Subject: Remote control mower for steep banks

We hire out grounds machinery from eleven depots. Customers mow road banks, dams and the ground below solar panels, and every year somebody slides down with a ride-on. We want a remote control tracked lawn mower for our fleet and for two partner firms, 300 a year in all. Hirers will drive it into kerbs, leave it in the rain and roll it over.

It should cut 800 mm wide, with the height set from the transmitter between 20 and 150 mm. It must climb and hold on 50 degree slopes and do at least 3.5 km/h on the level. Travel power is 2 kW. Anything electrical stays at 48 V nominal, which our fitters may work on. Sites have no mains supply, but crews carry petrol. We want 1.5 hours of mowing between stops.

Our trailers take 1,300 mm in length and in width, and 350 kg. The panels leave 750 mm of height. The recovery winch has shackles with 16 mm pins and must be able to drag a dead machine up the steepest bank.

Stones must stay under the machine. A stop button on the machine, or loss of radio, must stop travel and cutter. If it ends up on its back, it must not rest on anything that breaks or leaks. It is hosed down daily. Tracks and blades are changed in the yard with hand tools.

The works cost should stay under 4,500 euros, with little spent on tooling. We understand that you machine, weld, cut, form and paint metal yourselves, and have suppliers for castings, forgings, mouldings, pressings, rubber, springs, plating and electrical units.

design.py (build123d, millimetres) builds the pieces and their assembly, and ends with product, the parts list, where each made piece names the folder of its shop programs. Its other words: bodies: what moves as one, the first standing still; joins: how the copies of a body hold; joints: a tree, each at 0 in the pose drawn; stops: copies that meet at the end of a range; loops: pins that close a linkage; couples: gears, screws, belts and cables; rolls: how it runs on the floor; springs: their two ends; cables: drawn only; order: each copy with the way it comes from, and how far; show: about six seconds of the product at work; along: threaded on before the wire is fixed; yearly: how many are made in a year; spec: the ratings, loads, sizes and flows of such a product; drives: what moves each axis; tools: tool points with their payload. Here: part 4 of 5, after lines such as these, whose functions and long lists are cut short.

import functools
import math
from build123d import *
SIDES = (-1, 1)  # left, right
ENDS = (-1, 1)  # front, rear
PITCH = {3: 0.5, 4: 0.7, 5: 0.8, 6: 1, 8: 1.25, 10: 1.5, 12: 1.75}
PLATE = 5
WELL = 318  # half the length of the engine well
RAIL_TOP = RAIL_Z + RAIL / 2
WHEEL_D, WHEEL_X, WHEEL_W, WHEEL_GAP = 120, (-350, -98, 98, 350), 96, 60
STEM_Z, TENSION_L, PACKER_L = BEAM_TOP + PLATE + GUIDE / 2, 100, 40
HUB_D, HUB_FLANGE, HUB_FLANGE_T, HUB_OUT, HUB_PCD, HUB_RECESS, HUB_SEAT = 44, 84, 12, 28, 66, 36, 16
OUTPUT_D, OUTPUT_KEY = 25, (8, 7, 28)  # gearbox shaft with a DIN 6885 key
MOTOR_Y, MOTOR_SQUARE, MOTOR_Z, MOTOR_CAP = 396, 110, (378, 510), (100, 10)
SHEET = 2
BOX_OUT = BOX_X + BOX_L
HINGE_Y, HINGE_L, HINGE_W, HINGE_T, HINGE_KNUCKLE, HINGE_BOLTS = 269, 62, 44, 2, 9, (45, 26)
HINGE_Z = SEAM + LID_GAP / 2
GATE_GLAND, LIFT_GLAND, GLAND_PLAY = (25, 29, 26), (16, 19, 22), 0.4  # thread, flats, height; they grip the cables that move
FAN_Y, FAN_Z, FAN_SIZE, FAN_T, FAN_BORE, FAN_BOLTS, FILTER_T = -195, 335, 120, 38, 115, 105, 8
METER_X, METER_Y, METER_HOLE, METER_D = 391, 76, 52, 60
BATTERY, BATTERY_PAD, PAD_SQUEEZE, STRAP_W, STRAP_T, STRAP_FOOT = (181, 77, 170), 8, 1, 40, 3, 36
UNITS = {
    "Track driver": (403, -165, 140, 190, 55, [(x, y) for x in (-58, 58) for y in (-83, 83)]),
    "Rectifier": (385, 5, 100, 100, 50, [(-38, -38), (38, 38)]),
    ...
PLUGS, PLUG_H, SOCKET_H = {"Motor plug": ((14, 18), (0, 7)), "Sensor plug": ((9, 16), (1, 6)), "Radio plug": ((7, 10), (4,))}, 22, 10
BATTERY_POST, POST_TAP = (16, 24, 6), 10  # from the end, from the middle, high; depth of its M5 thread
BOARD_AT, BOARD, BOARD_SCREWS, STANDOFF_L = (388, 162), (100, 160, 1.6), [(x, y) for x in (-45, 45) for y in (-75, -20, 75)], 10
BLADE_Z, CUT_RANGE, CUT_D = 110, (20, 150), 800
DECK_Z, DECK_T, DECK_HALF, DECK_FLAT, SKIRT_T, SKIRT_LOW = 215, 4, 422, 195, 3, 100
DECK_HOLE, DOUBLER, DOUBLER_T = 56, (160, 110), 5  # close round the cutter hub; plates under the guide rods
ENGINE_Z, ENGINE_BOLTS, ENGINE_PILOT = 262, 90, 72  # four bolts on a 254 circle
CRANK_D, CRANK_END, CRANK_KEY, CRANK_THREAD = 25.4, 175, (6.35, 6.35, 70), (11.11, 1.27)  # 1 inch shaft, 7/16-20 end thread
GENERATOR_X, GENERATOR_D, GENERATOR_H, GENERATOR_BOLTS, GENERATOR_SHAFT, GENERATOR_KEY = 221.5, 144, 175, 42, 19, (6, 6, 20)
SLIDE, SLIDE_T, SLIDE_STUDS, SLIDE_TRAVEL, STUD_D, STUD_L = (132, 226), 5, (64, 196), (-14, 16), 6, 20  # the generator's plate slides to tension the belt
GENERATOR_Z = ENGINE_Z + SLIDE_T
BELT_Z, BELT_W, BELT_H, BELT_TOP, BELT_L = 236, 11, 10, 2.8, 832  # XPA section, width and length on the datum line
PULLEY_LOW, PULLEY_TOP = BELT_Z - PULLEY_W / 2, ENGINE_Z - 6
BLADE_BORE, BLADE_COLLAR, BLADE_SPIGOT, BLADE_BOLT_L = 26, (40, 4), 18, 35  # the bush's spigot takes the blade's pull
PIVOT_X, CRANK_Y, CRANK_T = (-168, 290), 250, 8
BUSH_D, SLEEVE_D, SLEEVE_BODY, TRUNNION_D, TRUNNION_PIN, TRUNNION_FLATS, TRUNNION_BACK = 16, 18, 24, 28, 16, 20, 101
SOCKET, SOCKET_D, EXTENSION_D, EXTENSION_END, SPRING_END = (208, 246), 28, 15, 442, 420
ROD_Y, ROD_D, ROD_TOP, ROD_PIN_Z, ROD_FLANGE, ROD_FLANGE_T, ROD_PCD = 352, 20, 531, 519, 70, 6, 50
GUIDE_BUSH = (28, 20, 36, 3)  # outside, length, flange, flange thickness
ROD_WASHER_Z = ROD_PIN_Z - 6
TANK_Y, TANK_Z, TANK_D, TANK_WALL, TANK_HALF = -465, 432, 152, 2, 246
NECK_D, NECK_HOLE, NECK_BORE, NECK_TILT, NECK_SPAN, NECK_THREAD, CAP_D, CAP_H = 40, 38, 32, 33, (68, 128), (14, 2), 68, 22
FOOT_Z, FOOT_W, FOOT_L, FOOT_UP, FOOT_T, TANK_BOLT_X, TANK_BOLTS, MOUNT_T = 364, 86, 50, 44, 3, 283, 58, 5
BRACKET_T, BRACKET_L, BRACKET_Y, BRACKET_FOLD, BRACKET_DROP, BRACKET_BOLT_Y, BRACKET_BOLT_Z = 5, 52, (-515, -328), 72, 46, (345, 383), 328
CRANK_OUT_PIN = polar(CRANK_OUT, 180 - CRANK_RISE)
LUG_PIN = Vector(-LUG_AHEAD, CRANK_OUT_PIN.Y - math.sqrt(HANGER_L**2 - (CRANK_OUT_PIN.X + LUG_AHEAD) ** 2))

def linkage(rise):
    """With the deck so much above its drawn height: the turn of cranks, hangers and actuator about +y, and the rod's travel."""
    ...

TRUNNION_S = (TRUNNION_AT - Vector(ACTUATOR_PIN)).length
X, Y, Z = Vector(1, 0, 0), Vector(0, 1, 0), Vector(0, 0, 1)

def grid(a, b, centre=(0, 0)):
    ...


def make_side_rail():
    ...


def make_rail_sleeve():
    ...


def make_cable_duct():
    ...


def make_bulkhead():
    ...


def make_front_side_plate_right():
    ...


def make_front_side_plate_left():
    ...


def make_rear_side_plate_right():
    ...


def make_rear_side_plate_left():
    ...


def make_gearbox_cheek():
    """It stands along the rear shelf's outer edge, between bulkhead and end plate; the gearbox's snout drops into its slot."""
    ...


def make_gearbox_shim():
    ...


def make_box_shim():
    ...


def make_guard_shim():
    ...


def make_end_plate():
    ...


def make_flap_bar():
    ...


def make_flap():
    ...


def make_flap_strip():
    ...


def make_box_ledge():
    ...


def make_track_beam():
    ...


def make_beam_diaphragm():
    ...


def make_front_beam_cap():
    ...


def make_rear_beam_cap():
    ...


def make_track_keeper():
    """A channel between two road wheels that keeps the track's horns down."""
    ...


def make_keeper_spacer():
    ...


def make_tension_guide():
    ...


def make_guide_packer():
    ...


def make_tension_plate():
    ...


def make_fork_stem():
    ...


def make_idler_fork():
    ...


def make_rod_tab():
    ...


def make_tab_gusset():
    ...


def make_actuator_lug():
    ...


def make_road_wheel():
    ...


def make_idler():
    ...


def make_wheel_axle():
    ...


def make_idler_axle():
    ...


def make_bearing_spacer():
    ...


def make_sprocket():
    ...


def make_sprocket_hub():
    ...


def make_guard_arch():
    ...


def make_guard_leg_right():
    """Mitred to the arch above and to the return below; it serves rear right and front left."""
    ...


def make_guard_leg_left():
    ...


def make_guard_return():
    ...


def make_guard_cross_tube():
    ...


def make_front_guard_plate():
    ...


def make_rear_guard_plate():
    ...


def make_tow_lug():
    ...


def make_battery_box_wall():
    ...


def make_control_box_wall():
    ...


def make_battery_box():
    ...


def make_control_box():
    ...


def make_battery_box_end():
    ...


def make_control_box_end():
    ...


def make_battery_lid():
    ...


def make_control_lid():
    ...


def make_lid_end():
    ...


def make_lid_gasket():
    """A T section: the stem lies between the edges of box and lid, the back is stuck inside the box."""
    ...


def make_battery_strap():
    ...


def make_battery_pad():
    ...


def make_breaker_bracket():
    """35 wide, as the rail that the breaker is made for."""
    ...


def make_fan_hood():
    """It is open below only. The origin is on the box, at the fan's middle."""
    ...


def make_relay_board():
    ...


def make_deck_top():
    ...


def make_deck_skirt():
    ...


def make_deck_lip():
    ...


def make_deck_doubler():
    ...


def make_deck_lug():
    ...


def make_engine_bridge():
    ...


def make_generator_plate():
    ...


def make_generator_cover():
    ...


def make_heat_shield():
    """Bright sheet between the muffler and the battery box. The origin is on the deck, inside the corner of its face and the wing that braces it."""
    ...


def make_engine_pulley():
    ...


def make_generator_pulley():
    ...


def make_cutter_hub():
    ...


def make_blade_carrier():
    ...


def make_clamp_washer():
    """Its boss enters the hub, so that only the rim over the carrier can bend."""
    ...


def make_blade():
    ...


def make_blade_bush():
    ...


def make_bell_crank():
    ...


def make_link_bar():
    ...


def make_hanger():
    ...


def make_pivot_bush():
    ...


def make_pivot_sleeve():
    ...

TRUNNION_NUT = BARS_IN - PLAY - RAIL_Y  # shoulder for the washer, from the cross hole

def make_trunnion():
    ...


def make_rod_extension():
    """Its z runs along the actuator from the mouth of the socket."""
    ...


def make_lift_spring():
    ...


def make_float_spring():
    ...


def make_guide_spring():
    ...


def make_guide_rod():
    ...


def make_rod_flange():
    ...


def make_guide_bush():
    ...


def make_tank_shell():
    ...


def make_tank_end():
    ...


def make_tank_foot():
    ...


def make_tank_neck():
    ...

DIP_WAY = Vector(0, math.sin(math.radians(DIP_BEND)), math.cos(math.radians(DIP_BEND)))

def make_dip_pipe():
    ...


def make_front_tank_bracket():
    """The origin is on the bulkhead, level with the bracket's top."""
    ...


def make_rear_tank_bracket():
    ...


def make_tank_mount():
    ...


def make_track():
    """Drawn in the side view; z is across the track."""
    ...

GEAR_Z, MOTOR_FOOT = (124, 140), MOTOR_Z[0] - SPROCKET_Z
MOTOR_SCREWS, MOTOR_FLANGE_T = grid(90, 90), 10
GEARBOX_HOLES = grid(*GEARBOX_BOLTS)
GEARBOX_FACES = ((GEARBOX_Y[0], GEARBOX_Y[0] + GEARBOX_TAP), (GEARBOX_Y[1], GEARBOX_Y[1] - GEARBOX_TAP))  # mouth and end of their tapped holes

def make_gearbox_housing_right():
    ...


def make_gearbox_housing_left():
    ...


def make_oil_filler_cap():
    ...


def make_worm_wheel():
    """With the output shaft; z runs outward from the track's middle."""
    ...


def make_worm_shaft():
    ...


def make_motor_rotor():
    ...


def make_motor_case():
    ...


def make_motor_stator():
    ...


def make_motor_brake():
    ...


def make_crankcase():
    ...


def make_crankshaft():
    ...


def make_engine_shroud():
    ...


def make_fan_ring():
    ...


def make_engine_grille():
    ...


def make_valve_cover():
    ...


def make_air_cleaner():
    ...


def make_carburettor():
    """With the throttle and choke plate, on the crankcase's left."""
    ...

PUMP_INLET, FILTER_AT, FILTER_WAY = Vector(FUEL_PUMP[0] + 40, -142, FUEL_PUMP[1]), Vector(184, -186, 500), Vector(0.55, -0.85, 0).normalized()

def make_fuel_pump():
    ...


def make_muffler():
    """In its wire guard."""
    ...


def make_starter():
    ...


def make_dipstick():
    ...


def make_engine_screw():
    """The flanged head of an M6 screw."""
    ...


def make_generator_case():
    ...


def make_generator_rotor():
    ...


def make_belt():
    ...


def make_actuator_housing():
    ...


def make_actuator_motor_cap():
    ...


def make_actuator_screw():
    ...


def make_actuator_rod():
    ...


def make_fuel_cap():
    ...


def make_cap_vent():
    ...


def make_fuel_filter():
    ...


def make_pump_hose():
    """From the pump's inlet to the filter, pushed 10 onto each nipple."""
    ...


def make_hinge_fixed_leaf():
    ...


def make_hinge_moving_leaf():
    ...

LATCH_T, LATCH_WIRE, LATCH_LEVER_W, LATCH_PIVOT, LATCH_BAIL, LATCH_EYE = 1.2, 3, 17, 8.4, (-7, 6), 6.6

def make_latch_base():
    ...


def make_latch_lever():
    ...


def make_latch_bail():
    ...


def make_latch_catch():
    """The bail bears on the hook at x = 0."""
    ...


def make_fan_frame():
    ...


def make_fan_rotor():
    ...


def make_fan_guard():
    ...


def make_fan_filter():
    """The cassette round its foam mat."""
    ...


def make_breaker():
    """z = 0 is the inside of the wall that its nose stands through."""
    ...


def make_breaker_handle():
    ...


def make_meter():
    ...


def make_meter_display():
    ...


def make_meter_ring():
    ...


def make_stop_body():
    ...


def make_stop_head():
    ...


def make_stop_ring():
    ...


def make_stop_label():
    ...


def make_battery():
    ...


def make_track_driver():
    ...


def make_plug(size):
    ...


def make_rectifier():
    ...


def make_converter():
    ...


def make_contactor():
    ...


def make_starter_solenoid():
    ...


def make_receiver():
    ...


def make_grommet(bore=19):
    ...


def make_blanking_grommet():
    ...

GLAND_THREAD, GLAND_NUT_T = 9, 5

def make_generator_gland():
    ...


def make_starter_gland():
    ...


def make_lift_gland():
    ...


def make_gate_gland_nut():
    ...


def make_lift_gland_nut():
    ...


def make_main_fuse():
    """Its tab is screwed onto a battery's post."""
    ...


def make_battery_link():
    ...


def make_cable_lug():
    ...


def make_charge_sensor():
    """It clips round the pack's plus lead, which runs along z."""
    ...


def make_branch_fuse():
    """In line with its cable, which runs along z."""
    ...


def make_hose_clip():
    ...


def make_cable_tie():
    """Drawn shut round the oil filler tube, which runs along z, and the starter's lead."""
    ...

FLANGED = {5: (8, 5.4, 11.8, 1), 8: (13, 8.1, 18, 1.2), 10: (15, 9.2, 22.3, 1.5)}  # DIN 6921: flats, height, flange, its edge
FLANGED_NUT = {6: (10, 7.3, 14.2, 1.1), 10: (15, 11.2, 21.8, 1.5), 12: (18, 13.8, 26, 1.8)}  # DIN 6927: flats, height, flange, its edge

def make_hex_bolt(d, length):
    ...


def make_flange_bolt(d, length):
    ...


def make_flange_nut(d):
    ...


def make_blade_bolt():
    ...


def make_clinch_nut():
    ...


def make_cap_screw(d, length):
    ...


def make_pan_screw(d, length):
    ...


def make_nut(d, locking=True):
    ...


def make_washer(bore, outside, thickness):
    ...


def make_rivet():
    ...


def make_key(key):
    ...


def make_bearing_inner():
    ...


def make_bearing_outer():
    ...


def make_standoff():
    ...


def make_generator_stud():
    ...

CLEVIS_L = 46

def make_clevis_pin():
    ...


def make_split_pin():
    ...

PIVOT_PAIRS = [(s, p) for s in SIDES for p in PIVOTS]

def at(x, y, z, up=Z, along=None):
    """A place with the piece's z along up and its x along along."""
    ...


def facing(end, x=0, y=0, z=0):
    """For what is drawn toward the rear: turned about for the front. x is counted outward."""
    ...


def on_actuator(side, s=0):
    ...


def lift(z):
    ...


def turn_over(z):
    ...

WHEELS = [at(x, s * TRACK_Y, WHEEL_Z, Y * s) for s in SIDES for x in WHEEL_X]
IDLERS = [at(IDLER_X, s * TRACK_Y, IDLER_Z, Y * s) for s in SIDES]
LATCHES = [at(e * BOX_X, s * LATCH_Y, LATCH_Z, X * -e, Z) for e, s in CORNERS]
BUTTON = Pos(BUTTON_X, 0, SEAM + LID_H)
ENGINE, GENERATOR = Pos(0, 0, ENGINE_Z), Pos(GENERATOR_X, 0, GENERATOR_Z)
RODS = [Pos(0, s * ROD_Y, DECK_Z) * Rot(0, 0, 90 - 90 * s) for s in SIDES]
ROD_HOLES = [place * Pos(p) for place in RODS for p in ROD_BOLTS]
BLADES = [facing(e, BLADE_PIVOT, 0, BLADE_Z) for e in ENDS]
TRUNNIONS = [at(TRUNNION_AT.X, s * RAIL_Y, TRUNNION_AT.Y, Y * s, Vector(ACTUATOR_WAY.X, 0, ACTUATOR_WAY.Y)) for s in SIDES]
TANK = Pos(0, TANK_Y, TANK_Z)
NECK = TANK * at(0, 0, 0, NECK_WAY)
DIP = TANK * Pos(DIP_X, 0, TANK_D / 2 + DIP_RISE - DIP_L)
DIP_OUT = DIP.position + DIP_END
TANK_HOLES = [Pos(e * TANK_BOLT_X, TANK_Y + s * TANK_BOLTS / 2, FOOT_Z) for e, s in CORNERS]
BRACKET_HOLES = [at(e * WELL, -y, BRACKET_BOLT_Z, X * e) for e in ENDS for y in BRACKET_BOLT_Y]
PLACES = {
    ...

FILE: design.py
    "Lift spring": [on_actuator(s, TRUNNION_S + TRUNNION_FLATS / 2) for s in SIDES],
    "Spring washer": [on_actuator(s, SPRING_END) for s in SIDES],
    "Spring nut": [on_actuator(s, SPRING_END + 2.5) for s in SIDES],
    "Trunnion": TRUNNIONS,
    "Trunnion washer": [place * turn_over(TRUNNION_NUT) for place in TRUNNIONS],
    "Trunnion nut": [place * turn_over(TRUNNION_NUT - 2.5) for place in TRUNNIONS],
    "Guide rod": [place * lift(1) for place in RODS],
    "Rod flange": RODS,
    "Rod bolt": [place * turn_over(-DECK_T - DOUBLER_T) for place in ROD_HOLES],
    "Rod nut": [place * lift(ROD_FLANGE_T) for place in ROD_HOLES],
    "Guide spring": [Pos(0, s * ROD_Y, RAIL_TOP + GUIDE_BUSH[3]) for s in SIDES],
    "Rod washer": [Pos(0, s * ROD_Y, ROD_WASHER_Z) for s in SIDES],
    "Clevis pin": [at(19, s * ROD_Y, ROD_PIN_Z, X, Z) for s in SIDES],
    "Split pin": [Pos(19 + 4 - CLEVIS_L, s * ROD_Y, ROD_PIN_Z) for s in SIDES],
    # fuel tank
    "Tank shell": [TANK],
    "Tank end": [TANK * at(e * TANK_HALF, 0, 0, X * e) for e in ENDS],
    "Tank foot": [facing(e, TANK_HALF + TANK_WALL, TANK_Y, FOOT_Z) for e in ENDS],
    "Tank neck": [NECK * lift(NECK_SPAN[0])],
    "Dip pipe": [DIP],
    "Fuel cap": [NECK * lift(NECK_SPAN[1])],
    "Cap vent": [NECK * lift(NECK_SPAN[1])],
    "Pump hose": [lift(0)],
    "Fuel filter": [at(*FILTER_AT, FILTER_WAY, FILTER_WAY.cross(Z))],
    "Hose clip": [at(*(PUMP_INLET + Vector(-5, 0, ENGINE_Z)), X, Z)] + [at(*point, way, way.cross(Z)) for point, way in ((FILTER_AT - FILTER_WAY * 19, FILTER_WAY), (FILTER_AT + FILTER_WAY * 19, FILTER_WAY), (DIP_OUT - DIP_WAY * 6, DIP_WAY))],
    "Front tank bracket": [Pos(-WELL, 0, FOOT_Z - MOUNT_T)],
    "Rear tank bracket": [Pos(WELL, 0, FOOT_Z - MOUNT_T) * Rot(0, 0, 180)],
    "Bracket bolt": [place * lift(PLATE) for place in BRACKET_HOLES],
    "Bracket nut": [place * turn_over(-BRACKET_T) for place in BRACKET_HOLES],
    "Tank mount": [place * lift(-MOUNT_T) for place in TANK_HOLES],
    "Tank bolt": [place * lift(FOOT_T) for place in TANK_HOLES],
    "Tank nut": [place * turn_over(-MOUNT_T - BRACKET_T) for place in TANK_HOLES],
}

# Standard parts by kind and size
HEX_BOLTS = {"Flap bolt": (6, 20), "Keeper bolt": (8, 130), "Tension screw": (12, TENSION_L), "Hub bolt": (10, 25), "Box hinge bolt": (5, 10), "Lid hinge bolt": (5, 12), "Hood bolt": (5, 10), "Strap bolt": (6, 16), "Pulley bolt": (8, 20), "Pivot bolt": (12, 90), "Actuator bolt": (10, 45)}
FLANGE_BOLTS = {"Ledge bolt": (8, 20), "Axle bolt": (8, 20), "Sprocket bolt": (8, 25), "Gearbox bolt": (10, 25), "Guard bolt": (10, 30), "Box bolt": (8, 20), "Bridge bolt": (10, 25), "Engine bolt": (10, 25), "Generator bolt": (8, 20), "Cover bolt": (5, 10), "Carrier bolt": (10, 25), "Bar bolt": (10, 35), "Hanger bolt": (10, 30), "Rod bolt": (8, 30), "Bracket bolt": (8, 25), "Tank bolt": (8, 25)}
CAP_SCREWS = {"Motor screw": (8, 20), "Socket screw": (6, 40)}
PAN_SCREWS = {"Unit screw": (5, 10), "Post screw": (5, 10), "Board screw": (3, 8), "Fan screw": (4, 16), "Breaker screw": (5, 12)}
LOCK_NUTS = {"Flap nut": 6, "Fan nut": 4, "Generator nut": 6, "Ledge nut": 8, "Keeper nut": 8, "Guard nut": 10, "Box nut": 8, "Lid hinge nut": 5, "Strap nut": 6, "Breaker nut": 5, "Bridge nut": 10, "Pivot nut": 12, "Bar nut": 10, "Actuator nut": 10, "Socket nut": 6, "Spring nut": 12, "Trunnion nut": 12, "Rod nut": 8, "Bracket nut": 8, "Tank nut": 8}
PLAIN_NUTS = {"Tension nut": 12}
FLANGE_NUTS = {"Blade nut": 12, "Hanger nut": 10, "Shield nut": STUD_D}
WASHERS = {"Pivot washer": (13, 24, 2.5), "Rail washer": (13, 24, 2.5), "Spring washer": (13, 24, 2.5), "Trunnion washer": (13, 24, 2.5), "Rod washer": (21, 37, 3), "Hub washer": (10.5, 30, 2.5), "Pulley washer": (8.4, 24, 2), "Generator washer": (6.4, 18, 1.6)}
CRANK_BOLT = (CRANK_THREAD[0], 95.25)


def copies(name, piece):
    return [place * piece for place in PLACES[name]]


if __name__ == "__main__":
    assembly = Compound(children=[
        *copies("Bulkhead", make_bulkhead()),  # Bulkhead
        *copies("Side rail", make_side_rail()),  # Side rail
        *copies("Rail sleeve", make_rail_sleeve()),  # Rail sleeve
        *copies("Cable duct", make_cable_duct()),  # Cable duct
        *copies("Front side plate left", make_front_side_plate_left()),  # Front side plate left
        *copies("Front side plate right", make_front_side_plate_right()),  # Front side plate right
        *copies("Rear side plate left", make_rear_side_plate_left()),  # Rear side plate left
        *copies("Rear side plate right", make_rear_side_plate_right()),  # Rear side plate right
        *copies("End plate", make_end_plate()),  # End plate
        *copies("Gearbox cheek", make_gearbox_cheek()),  # Gearbox cheek
        *copies("Flap bar", make_flap_bar()),  # Flap bar
        *copies("Track beam", make_track_beam()),  # Track beam
        *copies("Beam diaphragm", make_beam_diaphragm()),  # Beam diaphragm
        *copies("Front beam cap", make_front_beam_cap()),  # Front beam cap
        *copies("Rear beam cap", make_rear_beam_cap()),  # Rear beam cap
        *copies("Guide packer", make_guide_packer()),  # Guide packer
        *copies("Tension guide", make_tension_guide()),  # Tension guide
        *copies("Tension plate", make_tension_plate()),  # Tension plate
        *copies("Rod tab", make_rod_tab()),  # Rod tab
        *copies("Tab gusset", make_tab_gusset()),  # Tab gusset
        *copies("Actuator lug", make_actuator_lug()),  # Actuator lug
        *copies("Guide bush", make_guide_bush()),  # Guide bush
        *copies("Flap", make_flap()),  # Flap
        *copies("Flap strip", make_flap_strip()),  # Flap strip
        *copies("Flap bolt", make_hex_bolt(*HEX_BOLTS["Flap bolt"])),  # Flap bolt
        *copies("Flap nut", make_nut(LOCK_NUTS["Flap nut"])),  # Flap nut
        *copies("Box ledge", make_box_ledge()),  # Box ledge
        *copies("Ledge bolt", make_flange_bolt(*FLANGE_BOLTS["Ledge bolt"])),  # Ledge bolt
        *copies("Ledge nut", make_nut(LOCK_NUTS["Ledge nut"])),  # Ledge nut
        *copies("Road wheel", make_road_wheel()),  # Road wheel
        *copies("Idler", make_idler()),  # Idler
        *copies("Wheel axle", make_wheel_axle()),  # Wheel axle
        *copies("Idler axle", make_idler_axle()),  # Idler axle
        *copies("Bearing outer ring", make_bearing_outer()),  # Bearing outer ring
        *copies("Bearing inner ring", make_bearing_inner()),  # Bearing inner ring
        *copies("Bearing spacer", make_bearing_spacer()),  # Bearing spacer
        *copies("Axle bolt", make_flange_bolt(*FLANGE_BOLTS["Axle bolt"])),  # Axle bolt
        *copies("Track keeper", make_track_keeper()),  # Track keeper
        *copies("Keeper spacer", make_keeper_spacer()),  # Keeper spacer
        *copies("Keeper bolt", make_hex_bolt(*HEX_BOLTS["Keeper bolt"])),  # Keeper bolt
        *copies("Keeper nut", make_nut(LOCK_NUTS["Keeper nut"])),  # Keeper nut
        *copies("Idler fork", make_idler_fork()),  # Idler fork
        *copies("Fork stem", make_fork_stem()),  # Fork stem
        *copies("Tension screw", make_hex_bolt(*HEX_BOLTS["Tension screw"])),  # Tension screw
        *copies("Tension nut", make_nut(PLAIN_NUTS["Tension nut"], False)),  # Tension nut
        *copies("Track", make_track()),  # Track
        *copies("Sprocket", make_sprocket()),  # Sprocket
        *copies("Sprocket hub", make_sprocket_hub()),  # Sprocket hub
        *copies("Sprocket bolt", make_flange_bolt(*FLANGE_BOLTS["Sprocket bolt"])),  # Sprocket bolt
        *copies("Sprocket key", make_key(OUTPUT_KEY)),  # Sprocket key
        *copies("Hub washer", make_washer(*WASHERS["Hub washer"])),  # Hub washer
        *copies("Hub bolt", make_hex_bolt(*HEX_BOLTS["Hub bolt"])),  # Hub bolt
        *copies("Gearbox housing left", make_gearbox_housing_left()),  # Gearbox housing left
        *copies("Gearbox housing right", make_gearbox_housing_right()),  # Gearbox housing right
        *copies("Oil filler cap", make_oil_filler_cap()),  # Oil filler cap
        *copies("Worm wheel", make_worm_wheel()),  # Worm wheel
        *copies("Worm shaft", make_worm_shaft()),  # Worm shaft
        *copies("Motor case", make_motor_case()),  # Motor case
        *copies("Motor stator", make_motor_stator()),  # Motor stator
        *copies("Motor rotor", make_motor_rotor()),  # Motor rotor
        *copies("Motor brake", make_motor_brake()),  # Motor brake
        *copies("Motor screw", make_cap_screw(*CAP_SCREWS["Motor screw"])),  # Motor screw
        *copies("Gearbox shim", make_gearbox_shim()),  # Gearbox shim
        *copies("Gearbox bolt", make_flange_bolt(*FLANGE_BOLTS["Gearbox bolt"])),  # Gearbox bolt
        *copies("Guard arch", make_guard_arch()),  # Guard arch
        *copies("Guard cross tube", make_guard_cross_tube()),  # Guard cross tube
        *copies("Guard leg right", make_guard_leg_right()),  # Guard leg right
        *copies("Guard leg left", make_guard_leg_left()),  # Guard leg left

        *copies("Guard return", make_guard_return()),  # Guard return
        *copies("Front guard plate", make_front_guard_plate()),  # Front guard plate
        *copies("Rear guard plate", make_rear_guard_plate()),  # Rear guard plate
        *copies("Tow lug", make_tow_lug()),  # Tow lug
        *copies("Guard shim", make_guard_shim()),  # Guard shim
        *copies("Guard bolt", make_flange_bolt(*FLANGE_BOLTS["Guard bolt"])),  # Guard bolt
        *copies("Guard nut", make_nut(LOCK_NUTS["Guard nut"])),  # Guard nut
        *copies("Battery box", make_battery_box()),  # Battery box
        *copies("Control box", make_control_box()),  # Control box
        *copies("Battery box wall", make_battery_box_wall()),  # Battery box wall
        *copies("Control box wall", make_control_box_wall()),  # Control box wall
        *copies("Battery box end", make_battery_box_end()),  # Battery box end
        *copies("Control box end", make_control_box_end()),  # Control box end
        *copies("Battery lid", make_battery_lid()),  # Battery lid
        *copies("Control lid", make_control_lid()),  # Control lid
        *copies("Lid end", make_lid_end()),  # Lid end
        *copies("Box bolt", make_flange_bolt(*FLANGE_BOLTS["Box bolt"])),  # Box bolt
        *copies("Box nut", make_nut(LOCK_NUTS["Box nut"])),  # Box nut
        *copies("Box shim", make_box_shim()),  # Box shim
        *copies("Lid gasket", make_lid_gasket()),  # Lid gasket
        *copies("Hinge fixed leaf", make_hinge_fixed_leaf()),  # Hinge fixed leaf
        *copies("Hinge moving leaf", make_hinge_moving_leaf()),  # Hinge moving leaf
        *copies("Box hinge bolt", make_hex_bolt(*HEX_BOLTS["Box hinge bolt"])),  # Box hinge bolt
        *copies("Box hinge nut", make_clinch_nut()),  # Box hinge nut
        *copies("Lid hinge bolt", make_hex_bolt(*HEX_BOLTS["Lid hinge bolt"])),  # Lid hinge bolt
        *copies("Lid hinge nut", make_nut(LOCK_NUTS["Lid hinge nut"])),  # Lid hinge nut
        *copies("Latch base", make_latch_base()),  # Latch base
        *copies("Latch lever", make_latch_lever()),  # Latch lever
        *copies("Latch bail", make_latch_bail()),  # Latch bail
        *copies("Latch catch", make_latch_catch()),  # Latch catch
        *copies("Latch rivet", make_rivet()),  # Latch rivet
        *copies("Catch rivet", make_rivet()),  # Catch rivet
        *copies("Rail grommet", make_grommet()),  # Rail grommet
        *copies("Cable grommet", make_grommet()),  # Cable grommet
        *copies("Generator gland", make_generator_gland()),  # Generator gland
        *copies("Starter gland", make_starter_gland()),  # Starter gland
        *copies("Gate gland nut", make_gate_gland_nut()),  # Gate gland nut
        *copies("Lift gland", make_lift_gland()),  # Lift gland
        *copies("Lift gland nut", make_lift_gland_nut()),  # Lift gland nut
        *copies("Blanking grommet", make_blanking_grommet()),  # Blanking grommet
        *copies("Traction battery", make_battery()),  # Traction battery
        *copies("Starter battery", make_battery()),  # Starter battery
        *copies("Battery pad", make_battery_pad()),  # Battery pad
        *copies("Main fuse", make_main_fuse()),  # Main fuse
        *copies("Battery link", make_battery_link()),  # Battery link
        *copies("Cable lug", make_cable_lug()),  # Cable lug
        *copies("Post screw", make_pan_screw(*PAN_SCREWS["Post screw"])),  # Post screw
        *copies("Charge sensor", make_charge_sensor()),  # Charge sensor
        *copies("Branch fuse", make_branch_fuse()),  # Branch fuse
        *copies("Battery strap", make_battery_strap()),  # Battery strap
        *copies("Strap bolt", make_hex_bolt(*HEX_BOLTS["Strap bolt"])),  # Strap bolt
        *copies("Strap nut", make_nut(LOCK_NUTS["Strap nut"])),  # Strap nut
        *copies("Track driver", make_track_driver()),  # Track driver
        *copies("Motor plug", make_plug(PLUGS["Motor plug"][0])),  # Motor plug
        *copies("Sensor plug", make_plug(PLUGS["Sensor plug"][0])),  # Sensor plug
        *copies("Radio plug", make_plug(PLUGS["Radio plug"][0])),  # Radio plug
        *copies("Rectifier", make_rectifier()),  # Rectifier
        *copies("Converter", make_converter()),  # Converter
        *copies("Contactor", make_contactor()),  # Contactor
        *copies("Starter solenoid", make_starter_solenoid()),  # Starter solenoid
        *copies("Unit screw", make_pan_screw(*PAN_SCREWS["Unit screw"])),  # Unit screw
        *copies("Receiver", make_receiver()),  # Receiver
        *copies("Standoff", make_standoff()),  # Standoff
        *copies("Relay board", make_relay_board()),  # Relay board
        *copies("Board screw", make_pan_screw(*PAN_SCREWS["Board screw"])),  # Board screw
        *copies("Fan frame", make_fan_frame()),  # Fan frame
        *copies("Fan rotor", make_fan_rotor()),  # Fan rotor
        *copies("Fan guard", make_fan_guard()),  # Fan guard
        *copies("Fan filter", make_fan_filter()),  # Fan filter
        *copies("Fan hood", make_fan_hood()),  # Fan hood
        *copies("Hood bolt", make_hex_bolt(*HEX_BOLTS["Hood bolt"])),  # Hood bolt
        *copies("Hood nut", make_clinch_nut()),  # Hood nut
        *copies("Fan screw", make_pan_screw(*PAN_SCREWS["Fan screw"])),  # Fan screw
        *copies("Fan nut", make_nut(LOCK_NUTS["Fan nut"])),  # Fan nut
        *copies("Breaker", make_breaker()),  # Breaker
        *copies("Breaker handle", make_breaker_handle()),  # Breaker handle
        *copies("Breaker bracket", make_breaker_bracket()),  # Breaker bracket
        *copies("Breaker screw", make_pan_screw(*PAN_SCREWS["Breaker screw"])),  # Breaker screw
        *copies("Breaker nut", make_nut(LOCK_NUTS["Breaker nut"])),  # Breaker nut
        *copies("Meter", make_meter()),  # Meter
        *copies("Meter display", make_meter_display()),  # Meter display
        *copies("Meter ring", make_meter_ring()),  # Meter ring
        *copies("Stop button body", make_stop_body()),  # Stop button body
        *copies("Stop button head", make_stop_head()),  # Stop button head
        *copies("Stop button ring", make_stop_ring()),  # Stop button ring
        *copies("Stop label", make_stop_label()),  # Stop label
        *copies("Deck top", make_deck_top()),  # Deck top
        *copies("Deck skirt", make_deck_skirt()),  # Deck skirt
        *copies("Deck lip", make_deck_lip()),  # Deck lip
        *copies("Deck doubler", make_deck_doubler()),  # Deck doubler
        *copies("Deck lug", make_deck_lug()),  # Deck lug
        *copies("Heat shield", make_heat_shield()),  # Heat shield
        *copies("Shield stud", make_generator_stud()),  # Shield stud
        *copies("Shield nut", make_flange_nut(FLANGE_NUTS["Shield nut"])),  # Shield nut
        *copies("Engine bridge", make_engine_bridge()),  # Engine bridge
        *copies("Bridge bolt", make_flange_bolt(*FLANGE_BOLTS["Bridge bolt"])),  # Bridge bolt
        *copies("Bridge nut", make_nut(LOCK_NUTS["Bridge nut"])),  # Bridge nut
        *copies("Crankcase", make_crankcase()),  # Crankcase
        *copies("Crankshaft", make_crankshaft()),  # Crankshaft
        *copies("Engine shroud", make_engine_shroud()),  # Engine shroud
        *copies("Fan ring", make_fan_ring()),  # Fan ring
        *copies("Engine grille", make_engine_grille()),  # Engine grille
        *copies("Valve cover", make_valve_cover()),  # Valve cover
        *copies("Air cleaner", make_air_cleaner()),  # Air cleaner
        *copies("Carburettor", make_carburettor()),  # Carburettor
        *copies("Fuel pump", make_fuel_pump()),  # Fuel pump
        *copies("Muffler", make_muffler()),  # Muffler
        *copies("Starter", make_starter()),  # Starter
        *copies("Dipstick", make_dipstick()),  # Dipstick
        *copies("Cable tie", make_cable_tie()),  # Cable tie
        *copies("Engine screw", make_engine_screw()),  # Engine screw
        *copies("Engine bolt", make_flange_bolt(*FLANGE_BOLTS["Engine bolt"])),  # Engine bolt
        *copies("Generator case", make_generator_case()),  # Generator case
        *copies("Generator rotor", make_generator_rotor()),  # Generator rotor
        *copies("Generator plate", make_generator_plate()),  # Generator plate
        *copies("Generator stud", make_generator_stud()),  # Generator stud
        *copies("Generator washer", make_washer(*WASHERS["Generator washer"])),  # Generator washer
        *copies("Generator nut", make_nut(LOCK_NUTS["Generator nut"])),  # Generator nut
        *copies("Generator bolt", make_flange_bolt(*FLANGE_BOLTS["Generator bolt"])),  # Generator bolt
        *copies("Crank key", make_key(CRANK_KEY)),  # Crank key
        *copies("Generator key", make_key(GENERATOR_KEY)),  # Generator key
        *copies("Engine pulley", make_engine_pulley()),  # Engine pulley
        *copies("Generator pulley", make_generator_pulley()),  # Generator pulley
        *copies("Pulley washer", make_washer(*WASHERS["Pulley washer"])),  # Pulley washer
        *copies("Pulley bolt", make_hex_bolt(*HEX_BOLTS["Pulley bolt"])),  # Pulley bolt
        *copies("Belt", make_belt()),  # Belt
        *copies("Generator cover", make_generator_cover()),  # Generator cover
        *copies("Cover bolt", make_flange_bolt(*FLANGE_BOLTS["Cover bolt"])),  # Cover bolt
        *copies("Cutter hub", make_cutter_hub()),  # Cutter hub
        *copies("Blade carrier", make_blade_carrier()),  # Blade carrier
        *copies("Carrier bolt", make_flange_bolt(*FLANGE_BOLTS["Carrier bolt"])),  # Carrier bolt
        *copies("Clamp washer", make_clamp_washer()),  # Clamp washer
        *copies("Crank bolt", make_hex_bolt(*CRANK_BOLT)),  # Crank bolt
        *copies("Blade", make_blade()),  # Blade
        *copies("Blade bush", make_blade_bush()),  # Blade bush
        *copies("Blade bolt", make_blade_bolt()),  # Blade bolt
        *copies("Blade nut", make_flange_nut(FLANGE_NUTS["Blade nut"])),  # Blade nut
        *copies("Bell crank", make_bell_crank()),  # Bell crank
        *copies("Pivot sleeve", make_pivot_sleeve()),  # Pivot sleeve
        *copies("Pivot washer", make_washer(*WASHERS["Pivot washer"])),  # Pivot washer
        *copies("Pivot bolt", make_hex_bolt(*HEX_BOLTS["Pivot bolt"])),  # Pivot bolt
        *copies("Rail washer", make_washer(*WASHERS["Rail washer"])),  # Rail washer
        *copies("Pivot nut", make_nut(LOCK_NUTS["Pivot nut"])),  # Pivot nut
        *copies("Link bar", make_link_bar()),  # Link bar
        *copies("Bar bush", make_pivot_bush()),  # Bar bush
        *copies("Bar bolt", make_flange_bolt(*FLANGE_BOLTS["Bar bolt"])),  # Bar bolt
        *copies("Bar nut", make_nut(LOCK_NUTS["Bar nut"])),  # Bar nut
        *copies("Hanger", make_hanger()),  # Hanger
        *copies("Hanger bush", make_pivot_bush()),  # Hanger bush
        *copies("Hanger bolt", make_flange_bolt(*FLANGE_BOLTS["Hanger bolt"])),  # Hanger bolt
        *copies("Hanger nut", make_flange_nut(FLANGE_NUTS["Hanger nut"])),  # Hanger nut
        *copies("Actuator housing", make_actuator_housing()),  # Actuator housing
        *copies("Actuator motor cap", make_actuator_motor_cap()),  # Actuator motor cap
        *copies("Actuator screw", make_actuator_screw()),  # Actuator screw
        *copies("Actuator rod", make_actuator_rod()),  # Actuator rod
        *copies("Actuator bolt", make_hex_bolt(*HEX_BOLTS["Actuator bolt"])),  # Actuator bolt
        *copies("Actuator nut", make_nut(LOCK_NUTS["Actuator nut"])),  # Actuator nut
        *copies("Rod extension", make_rod_extension()),  # Rod extension
        *copies("Socket screw", make_cap_screw(*CAP_SCREWS["Socket screw"])),  # Socket screw
        *copies("Socket nut", make_nut(LOCK_NUTS["Socket nut"])),  # Socket nut
        *copies("Float spring", make_float_spring()),  # Float spring
        *copies("Lift spring", make_lift_spring()),  # Lift spring
        *copies("Spring washer", make_washer(*WASHERS["Spring washer"])),  # Spring washer
        *copies("Spring nut", make_nut(LOCK_NUTS["Spring nut"])),  # Spring nut
        *copies("Trunnion", make_trunnion()),  # Trunnion
        *copies("Trunnion washer", make_washer(*WASHERS["Trunnion washer"])),  # Trunnion washer
        *copies("Trunnion nut", make_nut(LOCK_NUTS["Trunnion nut"])),  # Trunnion nut
        *copies("Guide rod", make_guide_rod()),  # Guide rod
        *copies("Rod flange", make_rod_flange()),  # Rod flange
        *copies("Rod bolt", make_flange_bolt(*FLANGE_BOLTS["Rod bolt"])),  # Rod bolt
        *copies("Rod nut", make_nut(LOCK_NUTS["Rod nut"])),  # Rod nut
        *copies("Guide spring", make_guide_spring()),  # Guide spring
        *copies("Rod washer", make_washer(*WASHERS["Rod washer"])),  # Rod washer
        *copies("Clevis pin", make_clevis_pin()),  # Clevis pin
        *copies("Split pin", make_split_pin()),  # Split pin
        *copies("Tank shell", make_tank_shell()),  # Tank shell
        *copies("Tank end", make_tank_end()),  # Tank end
        *copies("Tank foot", make_tank_foot()),  # Tank foot
        *copies("Tank neck", make_tank_neck()),  # Tank neck
        *copies("Dip pipe", make_dip_pipe()),  # Dip pipe
        *copies("Fuel cap", make_fuel_cap()),  # Fuel cap
        *copies("Cap vent", make_cap_vent()),  # Cap vent
        *copies("Pump hose", make_pump_hose()),  # Pump hose
        *copies("Fuel filter", make_fuel_filter()),  # Fuel filter
        *copies("Hose clip", make_hose_clip()),  # Hose clip
        *copies("Front tank bracket", make_front_tank_bracket()),  # Front tank bracket
        *copies("Rear tank bracket", make_rear_tank_bracket()),  # Rear tank bracket
        *copies("Bracket bolt", make_flange_bolt(*FLANGE_BOLTS["Bracket bolt"])),  # Bracket bolt
        *copies("Bracket nut", make_nut(LOCK_NUTS["Bracket nut"])),  # Bracket nut
        *copies("Tank mount", make_tank_mount()),  # Tank mount
        *copies("Tank bolt", make_flange_bolt(*FLANGE_BOLTS["Tank bolt"])),  # Tank bolt
        *copies("Tank nut", make_nut(LOCK_NUTS["Tank nut"])),  # Tank nut
    ])


# ---------------------------------------------------------------- the product
def each(*names):
    return [f"{name}-{k + 1}" for name in names for k in range(len(PLACES[name]))]


def share(k, parts, *names):
    """The k-th of so many equal shares of these pieces' copies."""
    return [copy for name in names for copy in each(name)[k * len(PLACES[name]) // parts:(k + 1) * len(PLACES[name]) // parts]]


def one(name, k=0):
    return f"{name}-{k + 1}"


def made(material, finish, *names, **more):
    return {name: {"folder": name.lower().replace(" ", "_"), "material": material, "finish": finish, **more} for name in names}


def unit(bought, parts):
    return {name: {"bought": bought, "material": material, "finish": finish, "grams": grams, **({"threads": rest[0]} if rest else {})} for name, (material, finish, grams, *rest) in parts.items()}


def thread(d, start, end, male=False, pitch=None):
    return {"male": male, "d": d, "pitch": pitch or PITCH[d], "from": list(start), "to": list(end)}


def gearbox_threads(s):
    return [thread(10, (x, s * mouth, z), (x, s * end, z)) for mouth, end in GEARBOX_FACES for x, z in GEARBOX_HOLES] + [thread(8, (x, s * MOTOR_Y + y, MOTOR_FOOT), (x, s * MOTOR_Y + y, MOTOR_FOOT - 12)) for x, y in MOTOR_SCREWS]


def post_threads():
    (back, y, post), top = BATTERY_POST, BATTERY[2]
    return [thread(5, (BATTERY[0] / 2 - back, s * y, top + post), (BATTERY[0] / 2 - back, s * y, top + post - POST_TAP)) for s in SIDES]


def flange_bolt(d, length):
    flats, height, flange, edge = FLANGED[d]
    grams = round(7.85e-3 * (math.pi / 4 * (d * d * length + flange**2 * 1.5 * edge) + 0.866 * flats**2 * (height - edge)), 1)
    return {"bought": f"hex flange bolt M{d} x {length}, class 8.8, zinc plated, DIN 6921", "material": "steel, class 8.8", "finish": YELLOW_ZINC, "grams": grams, "threads": [thread(d, (0, 0, -2 * PITCH[d] * (length > 12)), (0, 0, -length), True)]}


RED, BLACK, YELLOW_ZINC, S235 = "#cf1f35 paint", "#232427 paint", "#b39f5e zinc steel", "mild steel S235"
BLACK_PLASTIC = "#26272b plastic"
GEARMOTOR = "brushless gear motor 48 V 1000 W 3000 rpm with Hall sensors, spring brake and helical-worm gearbox 20:1"
ENGINE_NAME = "four-stroke petrol engine, one cylinder of 452 cc, 16 PS, vertical shaft 25.4 mm, with 12 V starter motor, governed to 2290 rpm"
ENGINE_PARTS = {
    "Crankcase": ("aluminium", "aluminium", 15000, [thread(10, (x, y, 0), (x, y, 24)) for x, y in grid(2 * ENGINE_BOLTS, 2 * ENGINE_BOLTS)]),
    "Crankshaft": ("steel", "dark grey paint", 10500, [thread(CRANK_THREAD[0], (0, 0, CRANK_END - ENGINE_Z), (0, 0, CRANK_END - ENGINE_Z + 40), pitch=CRANK_THREAD[1])]),
    "Engine shroud": ("PP-GF30", BLACK_PLASTIC, 1200), "Fan ring": ("PP", "#d8323c plastic", 60), "Engine grille": ("PP", "#34363a plastic", 110),
    "Valve cover": ("aluminium", "aluminium", 300), "Air cleaner": ("PP", BLACK_PLASTIC, 600), "Carburettor": ("aluminium", "aluminium", 750), "Fuel pump": ("PA6", "black plastic", 90),
    "Muffler": ("steel", BLACK, 2100), "Starter": ("steel", BLACK, 2250), "Dipstick": ("PA6", "#f2cf3a plastic", 40), "Engine screw": ("steel", "zinc steel", 3),
}
GEARMOTOR_PARTS = {
    "Gearbox housing left": ("cast iron", BLACK, 5600, gearbox_threads(-1)), "Gearbox housing right": ("cast iron", BLACK, 5600, gearbox_threads(1)),
    "Oil filler cap": ("steel", "zinc steel", 60), "Worm wheel": ("bronze on steel", "bronze", 1500, [thread(10, (0, 0, HUB_SEAT - 0.5), (0, 0, HUB_SEAT - 28.5))]), "Worm shaft": ("hardened steel", "bright steel", 800),
    "Motor case": ("aluminium", "#2c2e33 paint", 1400), "Motor stator": ("electrical steel and copper", "copper", 2100), "Motor rotor": ("steel and magnets", "bright steel", 1300), "Motor brake": ("steel", "zinc steel", 600),
}
UNIT_KINDS = {
    "Track driver": ("dual brushless motor driver 48 V, 2 x 80 A peak, with brake outputs, radio inputs and their keyed plugs", "aluminium", 1500),
    "Rectifier": ("three-phase rectifier-regulator 56 V 100 A, with a sensor input that limits the charging current to 6 A", "aluminium", 800),
    "Converter": ("DC-DC converter 48 V to 13.8 V 20 A, fused", "aluminium", 300),
    "Contactor": ("DC contactor 48 V 150 A, coil 12 V", "black plastic", 450),
    "Starter solenoid": ("starter solenoid 12 V 200 A, with an earth post on its bracket", YELLOW_ZINC, 250),
}

pieces = {
    **made(S235, RED, "Bulkhead", "Side rail", "Front side plate left", "Front side plate right", "Rear side plate left", "Rear side plate right", "End plate", "Flap bar", "Track beam", "Tension guide", "Tension plate", "Rod tab", "Actuator lug", "Box ledge", "Track keeper", "Idler fork", "Fork stem"),
    **made(S235, RED, "Cable duct", "Gearbox cheek", "Beam diaphragm", "Front beam cap", "Rear beam cap", "Guide packer", "Tab gusset"),
    **made(S235, RED, "Guard arch", "Guard cross tube", "Guard leg right", "Guard leg left", "Guard return", "Front guard plate", "Rear guard plate", "Tow lug"),
    **made("steel DC01", RED, "Battery box", "Control box", "Battery box wall", "Control box wall", "Battery box end", "Control box end", "Battery lid", "Control lid", "Lid end", "Generator cover", "Tank end", "Fan hood"),
    **made(S235, RED, "Deck top", "Deck skirt", "Deck lip", "Deck doubler", "Deck lug", "Engine bridge", "Tank shell", "Tank foot", "Dip pipe"),
    **made(S235, RED, "Tank neck", threads=[thread(NECK_D, (0, 0, NECK_SPAN[1] - NECK_SPAN[0]), (0, 0, NECK_SPAN[1] - NECK_SPAN[0] - NECK_THREAD[0] - 2), True, NECK_THREAD[1])]),
    **made(S235, YELLOW_ZINC, "Flap strip", "Battery strap", "Generator plate", "Rod flange", "Bearing spacer", "Keeper spacer"),
    **made("structural steel S355", RED, "Rail sleeve"),
    **made("galvanised steel DX51D", "zinc steel", "Breaker bracket", "Gearbox shim", "Box shim", "Guard shim", "Heat shield"),
    **made("structural steel S355", YELLOW_ZINC, "Bell crank", "Link bar", "Hanger", "Guide rod", "Front tank bracket", "Rear tank bracket"),
    **made("structural steel S355", BLACK, "Blade carrier"),
    **made("steel C45", YELLOW_ZINC, "Wheel axle", "Idler axle", "Pivot sleeve", "Trunnion", "Rod extension", "Blade bush", "Cutter hub", "Clamp washer"),
    **made("steel C45", BLACK, "Sprocket hub"),
    **made("ductile iron", YELLOW_ZINC, "Road wheel"),
    **made("cast iron", BLACK, "Idler", "Engine pulley", "Generator pulley"),
    **made("wear steel 450 HB", BLACK, "Sprocket", "Blade"),
    **made("phosphor bronze", "bronze", "Guide bush"),
    **{name: {"folder": "pivot_bush", "material": "steel C45", "finish": YELLOW_ZINC} for name in ("Bar bush", "Hanger bush")},
    **made("spring steel", "#c8202c paint", "Lift spring", "Float spring"),
    **made("spring steel", YELLOW_ZINC, "Guide spring"),
    **made("rubber NR", "black rubber", "Flap", "Battery pad"),
    **made("rubber NBR", "#c9702a rubber", "Tank mount"),
    **made("FR4", "green", "Relay board"),
    **unit(ENGINE_NAME, ENGINE_PARTS),
    **unit(GEARMOTOR, GEARMOTOR_PARTS),
    **unit("permanent-magnet generator 48 V 5 kW, shaft 19 mm", {
        "Generator case": ("aluminium and copper", "aluminium", 5200, [thread(8, (x, y, 0), (x, y, 18)) for x, y in grid(2 * GENERATOR_BOLTS, 2 * GENERATOR_BOLTS)]),
        "Generator rotor": ("steel and magnets", "bright steel", 3000, [thread(8, (0, 0, PULLEY_LOW + 0.5 - GENERATOR_Z), (0, 0, PULLEY_LOW + 22.5 - GENERATOR_Z))])}),
    **unit("electric linear actuator 12 V, 1500 N, 6 mm/s, stroke 100, self-locking, with adjustable end switches", {"Actuator housing": ("aluminium and zinc", BLACK, 750), "Actuator motor cap": ("zinc", "aluminium", 30), "Actuator screw": ("steel", "zinc steel", 0.4), "Actuator rod": ("stainless steel", "chrome", 280)}),
    **unit("axial fan 120 x 120 x 38 with brushless motor, 12 V 6 W, 185 m3/h", {"Fan frame": ("PBT-GF30", "black plastic", 180), "Fan rotor": ("PBT-GF30", "#d9792b plastic", 124)}),
    **unit("wire finger guard for a 120 mm fan", {"Fan guard": ("steel", "chrome", 45)}),
    **unit("filter cassette for a 120 mm fan, with a washable foam mat", {"Fan filter": ("ABS", "black plastic", 25)}),
    **unit("DC circuit breaker, 4 poles, 100 A, for a 35 mm rail", {"Breaker": ("PA6", "#e9e9ec plastic", 600), "Breaker handle": ("PA6", "#1e9be0 plastic", 15)}),
    **unit("round panel meter 52 mm, volts and hours, 12 to 60 V", {
        "Meter": ("ABS", "black plastic", 50, [thread(METER_HOLE - 0.5, (0, 0, -1), (0, 0, -20), True, 1.5)]), "Meter display": ("glass", "#b9b4bd plastic", 5),
        "Meter ring": ("ABS", "black plastic", 6, [thread(METER_HOLE - 0.5, (0, 0, 0), (0, 0, 6), pitch=1.5)])}),
    **unit("latching mushroom stop button 22 mm, red 36 mm head, twist release, 2 NC", {
        "Stop button body": ("zinc and PA6", "chrome", 42, [thread(22, (0, 0, -0.5), (0, 0, -13), True, 1.5)]), "Stop button head": ("PA6", "#d8141c plastic", 9),
        "Stop button ring": ("PA6", "grey plastic", 4, [thread(22, (0, 0, 0), (0, 0, 6), pitch=1.5)])}),
    **unit("self-adhesive yellow ring 60 x 30 x 1 for a stop button", {"Stop label": ("ABS", "#f2c81e plastic", 2)}),
    **unit("butt hinge 62 x 44 x 2, steel, 3 holes a leaf", {"Hinge fixed leaf": ("zinc steel", YELLOW_ZINC, 38), "Hinge moving leaf": ("zinc steel", YELLOW_ZINC, 26)}),
    **unit("over-centre latch, 75 long, with a wire loop, chromed steel, 750 N", {"Latch base": ("zinc steel", "chrome", 8.9), "Latch lever": ("zinc steel", "chrome", 12.1), "Latch bail": ("zinc steel", "chrome", 5.7)}),
    **unit("hook plate 25 wide for an over-centre latch, chromed steel", {"Latch catch": ("zinc steel", "chrome", 4.6)}),
    **unit("spill-proof vented fuel cap M40 x 2 with NBR gasket; its two-way vent valve opens inward at 3 mbar and outward at 50 mbar", {"Fuel cap": ("PA6", "#34363a plastic", 55, [thread(NECK_D, (0, 0, 0), (0, 0, -NECK_THREAD[0]), pitch=NECK_THREAD[1])]), "Cap vent": ("brass", "brass", 6)}),  # the valve keeps the fuel in on a slope
    **unit("fuel hose NBR, 6.3 mm bore, 11 mm outside, 90 long", {"Pump hose": ("rubber NBR", "black rubber", 8)}),
    **unit("in-line fuel filter for 6 mm hose", {"Fuel filter": ("PA6", "#e6e6e0 plastic", 15)}),
    **unit("sealed lead-acid battery 12 V 20 Ah, 181 x 77 x 170", {name: ("lead in ABS", "#2b2b2e plastic", 6200, post_threads()) for name in ("Traction battery", "Starter battery")}),
    **unit("radio receiver 2.4 GHz, 8 channels, 5 V, with failsafe and two sleeved aerials on coaxial leads", {"Receiver": ("ABS", "black plastic", 15)}),
    **{name: {"bought": bought, "material": "aluminium", "finish": finish, "grams": grams, "threads": [thread(5, (x, y, 0), (x, y, 12)) for x, y in UNITS[name][5]]} for name, (bought, finish, grams) in UNIT_KINDS.items()},
    **unit(UNIT_KINDS["Track driver"][0], {name: ("PA6", "#e0b020 plastic", round(size[0] * size[1] / 25)) for name, (size, _) in PLUGS.items()}),
    **unit("split-core Hall current sensor, 100 A", {"Charge sensor": ("PA6", "#1f4fa8 plastic", 20)}),
    **unit("battery link, tinned copper 14 x 2, for M5 posts 29 apart", {"Battery link": ("copper", "zinc steel", 9)}),
    **unit("crimp lug 16 mm2 for M5, tinned copper", {"Cable lug": ("copper", "zinc steel", 6)}),
    **unit("self-adhesive EPDM sponge seal, T section 14 x 4, 1660 long", {"Lid gasket": ("foam", "black rubber", 35)}),
    "Track": {"bought": "rubber track belt 120 x 60 x 37, with steel cords and core bars", "material": "rubber", "finish": "#2a2e34 rubber", "grams": 9500},
    "Belt": {"bought": f"cogged V-belt XPA, 13 x 10, pitch length {BELT_L}", "material": "rubber", "finish": "black rubber", "grams": 95},
    **{name: {"bought": f"cable gland M{d} x 1.5, with an insert for {cables}", "material": "PA6", "finish": "black plastic", "grams": d - 8, "threads": [thread(d, (0, 0, -0.5), (0, 0, -GLAND_THREAD), True, 1.5)]}
       for name, (d, *_), cables in (("Generator gland", GATE_GLAND, "three cables"), ("Starter gland", GATE_GLAND, "three cables"), ("Lift gland", LIFT_GLAND, "one cable"))},
    **{name: {"bought": f"lock nut M{d} x 1.5 for a cable gland", "material": "PA6", "finish": "black plastic", "grams": 3, "threads": [thread(d, (0, 0, 0), (0, 0, GLAND_NUT_T), pitch=1.5)]} for name, (d, *_) in (("Gate gland nut", GATE_GLAND), ("Lift gland nut", LIFT_GLAND))},
    **unit("battery-post holder with a MIDI fuse, 150 A 58 V", {"Main fuse": ("PA6", "black plastic", 35)}),
    **unit("in-line holder with a blade fuse, 25 A 58 V", {"Branch fuse": ("PA6", "black plastic", 12)}),
    **unit("cable tie 4.8 x 200, heat- and UV-stabilised black nylon, 220 N", {"Cable tie": ("PA66", "black plastic", 1)}),
    **unit("spring band hose clip for 11 mm", {"Hose clip": ("spring steel", "zinc steel", 2)}),
    **{name: {"bought": "rubber grommet for a 25 mm hole, 25 x 19, 2 mm panel", "material": "rubber", "finish": "black rubber", "grams": 3} for name in ("Rail grommet", "Cable grommet")},
    "Blanking grommet": {"bought": "closed rubber grommet for a 25 mm hole, 2 mm panel", "material": "rubber", "finish": "black rubber", "grams": 5},
    "Sprocket key": {"bought": "parallel key DIN6885 A 8 x 7 x 28, steel C45", "material": "steel C45", "finish": "bright steel", "grams": 12},
    "Generator key": {"bought": "parallel key DIN6885 A 6 x 6 x 20, steel C45", "material": "steel C45", "finish": "bright steel", "grams": 5},
    "Crank key": {"bought": "parallel key 6.35 x 6.35 x 70, steel C45", "material": "steel C45", "finish": "bright steel", "grams": 22},
    "Crank bolt": {"bought": "hex blade bolt 7/16-20 UNF x 3 3/4, grade 8", "material": "steel", "finish": YELLOW_ZINC, "grams": 85, "threads": [thread(CRANK_BOLT[0], (0, 0, -55), (0, 0, -CRANK_BOLT[1]), True, CRANK_THREAD[1])]},
    "Clevis pin": {"bought": "clevis pin ISO2341 B 6 x 46", "material": "steel", "finish": "zinc steel", "grams": 11},

    "Split pin": {"bought": "opened split pin ISO1234 2 x 30", "material": "steel", "finish": "zinc steel", "grams": 1, "flexible": True},  # its legs are bent open once
    **{name: {"bought": f"STUD M{STUD_D}x{STUD_L}"} for name in ("Generator stud", "Shield stud")},
    **{name: {"bought": "CLINCH M5"} for name in ("Box hinge nut", "Hood nut")},
    "Blade bolt": {"bought": f"ISO10642 M12x{BLADE_BOLT_L}", "material": "steel, class 10.9"},
    **{name: {"bought": f"all-metal hex flange lock nut M{d}, class 10, zinc plated, DIN 6927", "material": "steel, class 10", "finish": "zinc steel", "grams": round(d**3 / 85), "threads": [thread(d, (0, 0, 0), (0, 0, FLANGED_NUT[d][1]))]} for name, d in FLANGE_NUTS.items()},
    "Standoff": {"bought": f"STANDOFF M3x{STANDOFF_L + SHEET}"},
    **unit("sealed ball bearing 6202-2RS, 15 x 35 x 11", {"Bearing outer ring": ("bearing steel 100Cr6", "bright steel", 30), "Bearing inner ring": ("bearing steel 100Cr6", "bright steel", 15)}),
    **{name: {"bought": "RIVET 4x3.2"} for name in ("Latch rivet", "Catch rivet")},
    **{name: {"bought": f"ISO4017 M{d}x{length}"} for name, (d, length) in HEX_BOLTS.items()},
    **{name: flange_bolt(*size) for name, size in FLANGE_BOLTS.items()},
    **{name: {"bought": f"ISO4762 M{d}x{length}"} for name, (d, length) in CAP_SCREWS.items()},
    **{name: {"bought": f"ISO7045 M{d}x{length}"} for name, (d, length) in PAN_SCREWS.items()},
    **{name: {"bought": f"ISO10511 M{d}"} for name, d in LOCK_NUTS.items()},
    **{name: {"bought": f"ISO4032 M{d}"} for name, d in PLAIN_NUTS.items()},
    **{name: {"bought": f"ISO7089 M{int(bore - 1)}"} for name, (bore, outside, _) in WASHERS.items() if outside < 2.5 * bore},
    **{name: {"bought": f"large or penny washer ISO7093 M{int(bore)}, {outside} x {t}, zinc steel", "material": "zinc steel", "finish": "zinc steel", "grams": round(6.2e-3 * t * (outside**2 - bore**2))} for name, (bore, outside, t) in WASHERS.items() if outside > 2.5 * bore},
}


# ---- What moves as one, and how
SIDE_NAMES, END_NAMES = ("left", "right"), ("front", "rear")
WHEEL_NAMES = [f"{side} wheel {k + 1}" for side in SIDE_NAMES for k in range(len(WHEEL_X))] + [f"{side} idler" for side in SIDE_NAMES]
WHEEL_COPIES = each("Road wheel", "Idler")
CORNER_NAMES = [f"{end} {side}" for end in END_NAMES for side in SIDE_NAMES]
PIVOT_NAMES = [f"{side} {end}" for side in SIDE_NAMES for end in END_NAMES]
PIN_PARTS = ("Hanger bush", "Hanger bolt", "Hanger nut")
LID_PARTS = ("Lid end", "Hinge moving leaf", "Lid hinge bolt", "Lid hinge nut", "Latch catch", "Catch rivet")
PANEL_PARTS = ("Meter", "Meter display", "Meter ring", "Stop button body", "Stop button ring", "Stop label")
LIFT_RANGE = [height - BLADE_Z for height in CUT_RANGE]
FLOAT_RANGE = [-18, 6]  # of the trunnions, with both springs still pressing
BUMP = (-70, -45)  # the deck is set low, and a bump lifts it against the springs while the actuators stand
BUMP_FLOAT = round(linkage(BUMP[1])[3] - linkage(BUMP[0])[3], 2)
LID_OPEN, LATCH_OPEN, BAIL_OPEN, BLADE_SWING = 165, 90, 90, [-174, 108.3]


def xyz(v):
    return [round(c, 4) for c in v]


def hinge(name, on, moves, point, axis, **more):
    return {"name": name, "type": "hinge", "on": on, "moves": moves, "at": xyz(point), "axis": xyz(axis), **more}


def slide(name, on, moves, point, axis, travel, **more):
    return {**hinge(name, on, moves, point, axis, range=travel, **more), "type": "slide"}


def pin(point, side, y=CRANK_Y):
    return Vector(point.X, side * y, point.Y)


def floating(travel):
    return {f"{side} trunnion": travel for side in SIDE_NAMES}


bodies = {
    "frame": [one("Bulkhead")],
    "deck": each("Deck top", "Deck skirt", "Deck lip", "Deck doubler", "Deck lug", "Engine bridge", "Bridge bolt", "Bridge nut", *[name for name in ENGINE_PARTS if name != "Crankshaft"], "Engine bolt", "Generator case", "Generator plate", "Generator stud", "Generator washer", "Generator nut", "Generator bolt", "Belt", "Generator cover", "Cover bolt", "Guide rod", "Rod flange", "Rod bolt", "Rod nut", "Rod washer", "Clevis pin", "Split pin", "Pump hose", "Fuel filter", "Heat shield", "Shield stud", "Shield nut", "Cable tie") + each("Hose clip")[:3] + share(1, 2, *PIN_PARTS),
    "cutter": each("Crankshaft", "Crank key", "Engine pulley", "Cutter hub", "Blade carrier", "Carrier bolt", "Clamp washer", "Crank bolt", "Blade bush", "Blade bolt", "Blade nut"),
    "generator": each("Generator rotor", "Generator key", "Generator pulley", "Pulley washer", "Pulley bolt"),
    "front lid": each("Battery lid") + share(0, 2, *LID_PARTS),
    "rear lid": each("Control lid", *PANEL_PARTS) + share(1, 2, *LID_PARTS),
    "stop button": each("Stop button head"),
    "fan": each("Fan rotor"),
}
joints = [
    slide("lift", "frame", "deck", (0, 0, DECK_Z), Z, LIFT_RANGE, after=floating(0)),
    hinge("cutter", "deck", "cutter", (0, 0, ENGINE_Z), -Z),
    hinge("generator", "deck", "generator", GENERATOR.position, -Z),
    hinge("fan", "frame", "fan", (BOX_OUT, FAN_Y, FAN_Z), X),
    slide("stop button", "rear lid", "stop button", BUTTON.position, -Z, [0, 5]),
]
couples = [{"follows": "generator", "drive": "cutter", "between": ["Generator pulley-1", "Engine pulley-1"], "belt": "Belt-1"}]
drives = [
    {"joint": "cutter", "by": ["Crankcase-1", "Crankshaft-1"], "rated": 31, "peak": 33, "speed": 13740},
    # The deck moves 1 to 2 mm for each mm of the actuators' rods, so their 2 x 1500 N give it 1500 N at the least.
    # The right actuator is wired in parallel with the left one that is named here
    {"joint": "lift", "by": ["Actuator housing-1", "Actuator rod-1"], "rated": 1500, "peak": 2000, "speed": 8, "brake": True},
    {"joint": "fan", "by": ["Fan frame-1", "Fan rotor-1"], "rated": 0.01, "peak": 0.02, "speed": 18000},
]
loops, stops, springs = [], [], []
for k, (e, end) in enumerate(zip(ENDS, END_NAMES)):
    bodies[f"{end} blade"] = [one("Blade", k)]
    stops += [{"joint": f"{end} blade", "at": swing, "between": [one("Blade", k), "Blade carrier-1"]} for swing in BLADE_SWING]
    latches = {f"{end} {side} {part}": turn for side in SIDE_NAMES for part, turn in (("latch", LATCH_OPEN), ("bail", BAIL_OPEN))}
    joints += [
        hinge(f"{end} blade", "cutter", f"{end} blade", BLADES[k].position, Z, range=BLADE_SWING, holds_by="load"),
        hinge(f"{end} lid", "frame", f"{end} lid", (e * (BOX_OUT + HINGE_KNUCKLE / 2), 0, HINGE_Z), Y * e, range=[0, LID_OPEN], after=latches, holds_by="hand"),
    ]
for k, (name, place) in enumerate(zip(CORNER_NAMES, LATCHES)):
    bodies.update({f"{name} latch": [one("Latch lever", k)], f"{name} bail": [one("Latch bail", k)]})
    joints += [
        hinge(f"{name} latch", "frame", f"{name} latch", (place * lift(LATCH_PIVOT)).position, place.y_axis.direction, range=[0, LATCH_OPEN], after={f"{name} bail": BAIL_OPEN}, holds_by=[one("Latch bail", k), one("Latch catch", k)]),
        hinge(f"{name} bail", f"{name} latch", f"{name} bail", (place * Pos(LATCH_BAIL[0], 0, LATCH_BAIL[1])).position, -place.y_axis.direction, slack=True),
    ]
for k, (name, place) in enumerate(zip(WHEEL_NAMES, WHEELS + IDLERS)):
    side = SIDE_NAMES.index(name.split()[0])
    bodies[name] = [WHEEL_COPIES[k]] + share(k, len(WHEEL_NAMES), "Bearing outer ring")
    joints.append(hinge(name, "frame", name, place.position, -Y))
    # a wheel is turned by the track that it runs on, not by the sprocket itself
    couples.append({"follows": name, "drive": f"{SIDE_NAMES[side]} track", "between": [WHEEL_COPIES[k], one("Sprocket", side)], "belt": one("Track", side)})
for k, (name, (s, p)) in enumerate(zip(PIVOT_NAMES, PIVOT_PAIRS)):
    bodies.update({f"{name} crank": [one("Bell crank", k)] + [one(part, k) for part in PIN_PARTS], f"{name} hanger": [one("Hanger", k)]})
    joints += [hinge(f"{name} crank", "frame", f"{name} crank", pin(p, s), Y), hinge(f"{name} hanger", f"{name} crank", f"{name} hanger", pin(p + CRANK_OUT_PIN, s), Y)]
    loops.append({"between": [f"{name} hanger", "deck"], "at": xyz(pin(p + LUG_PIN, s)), "axis": xyz(Y)})
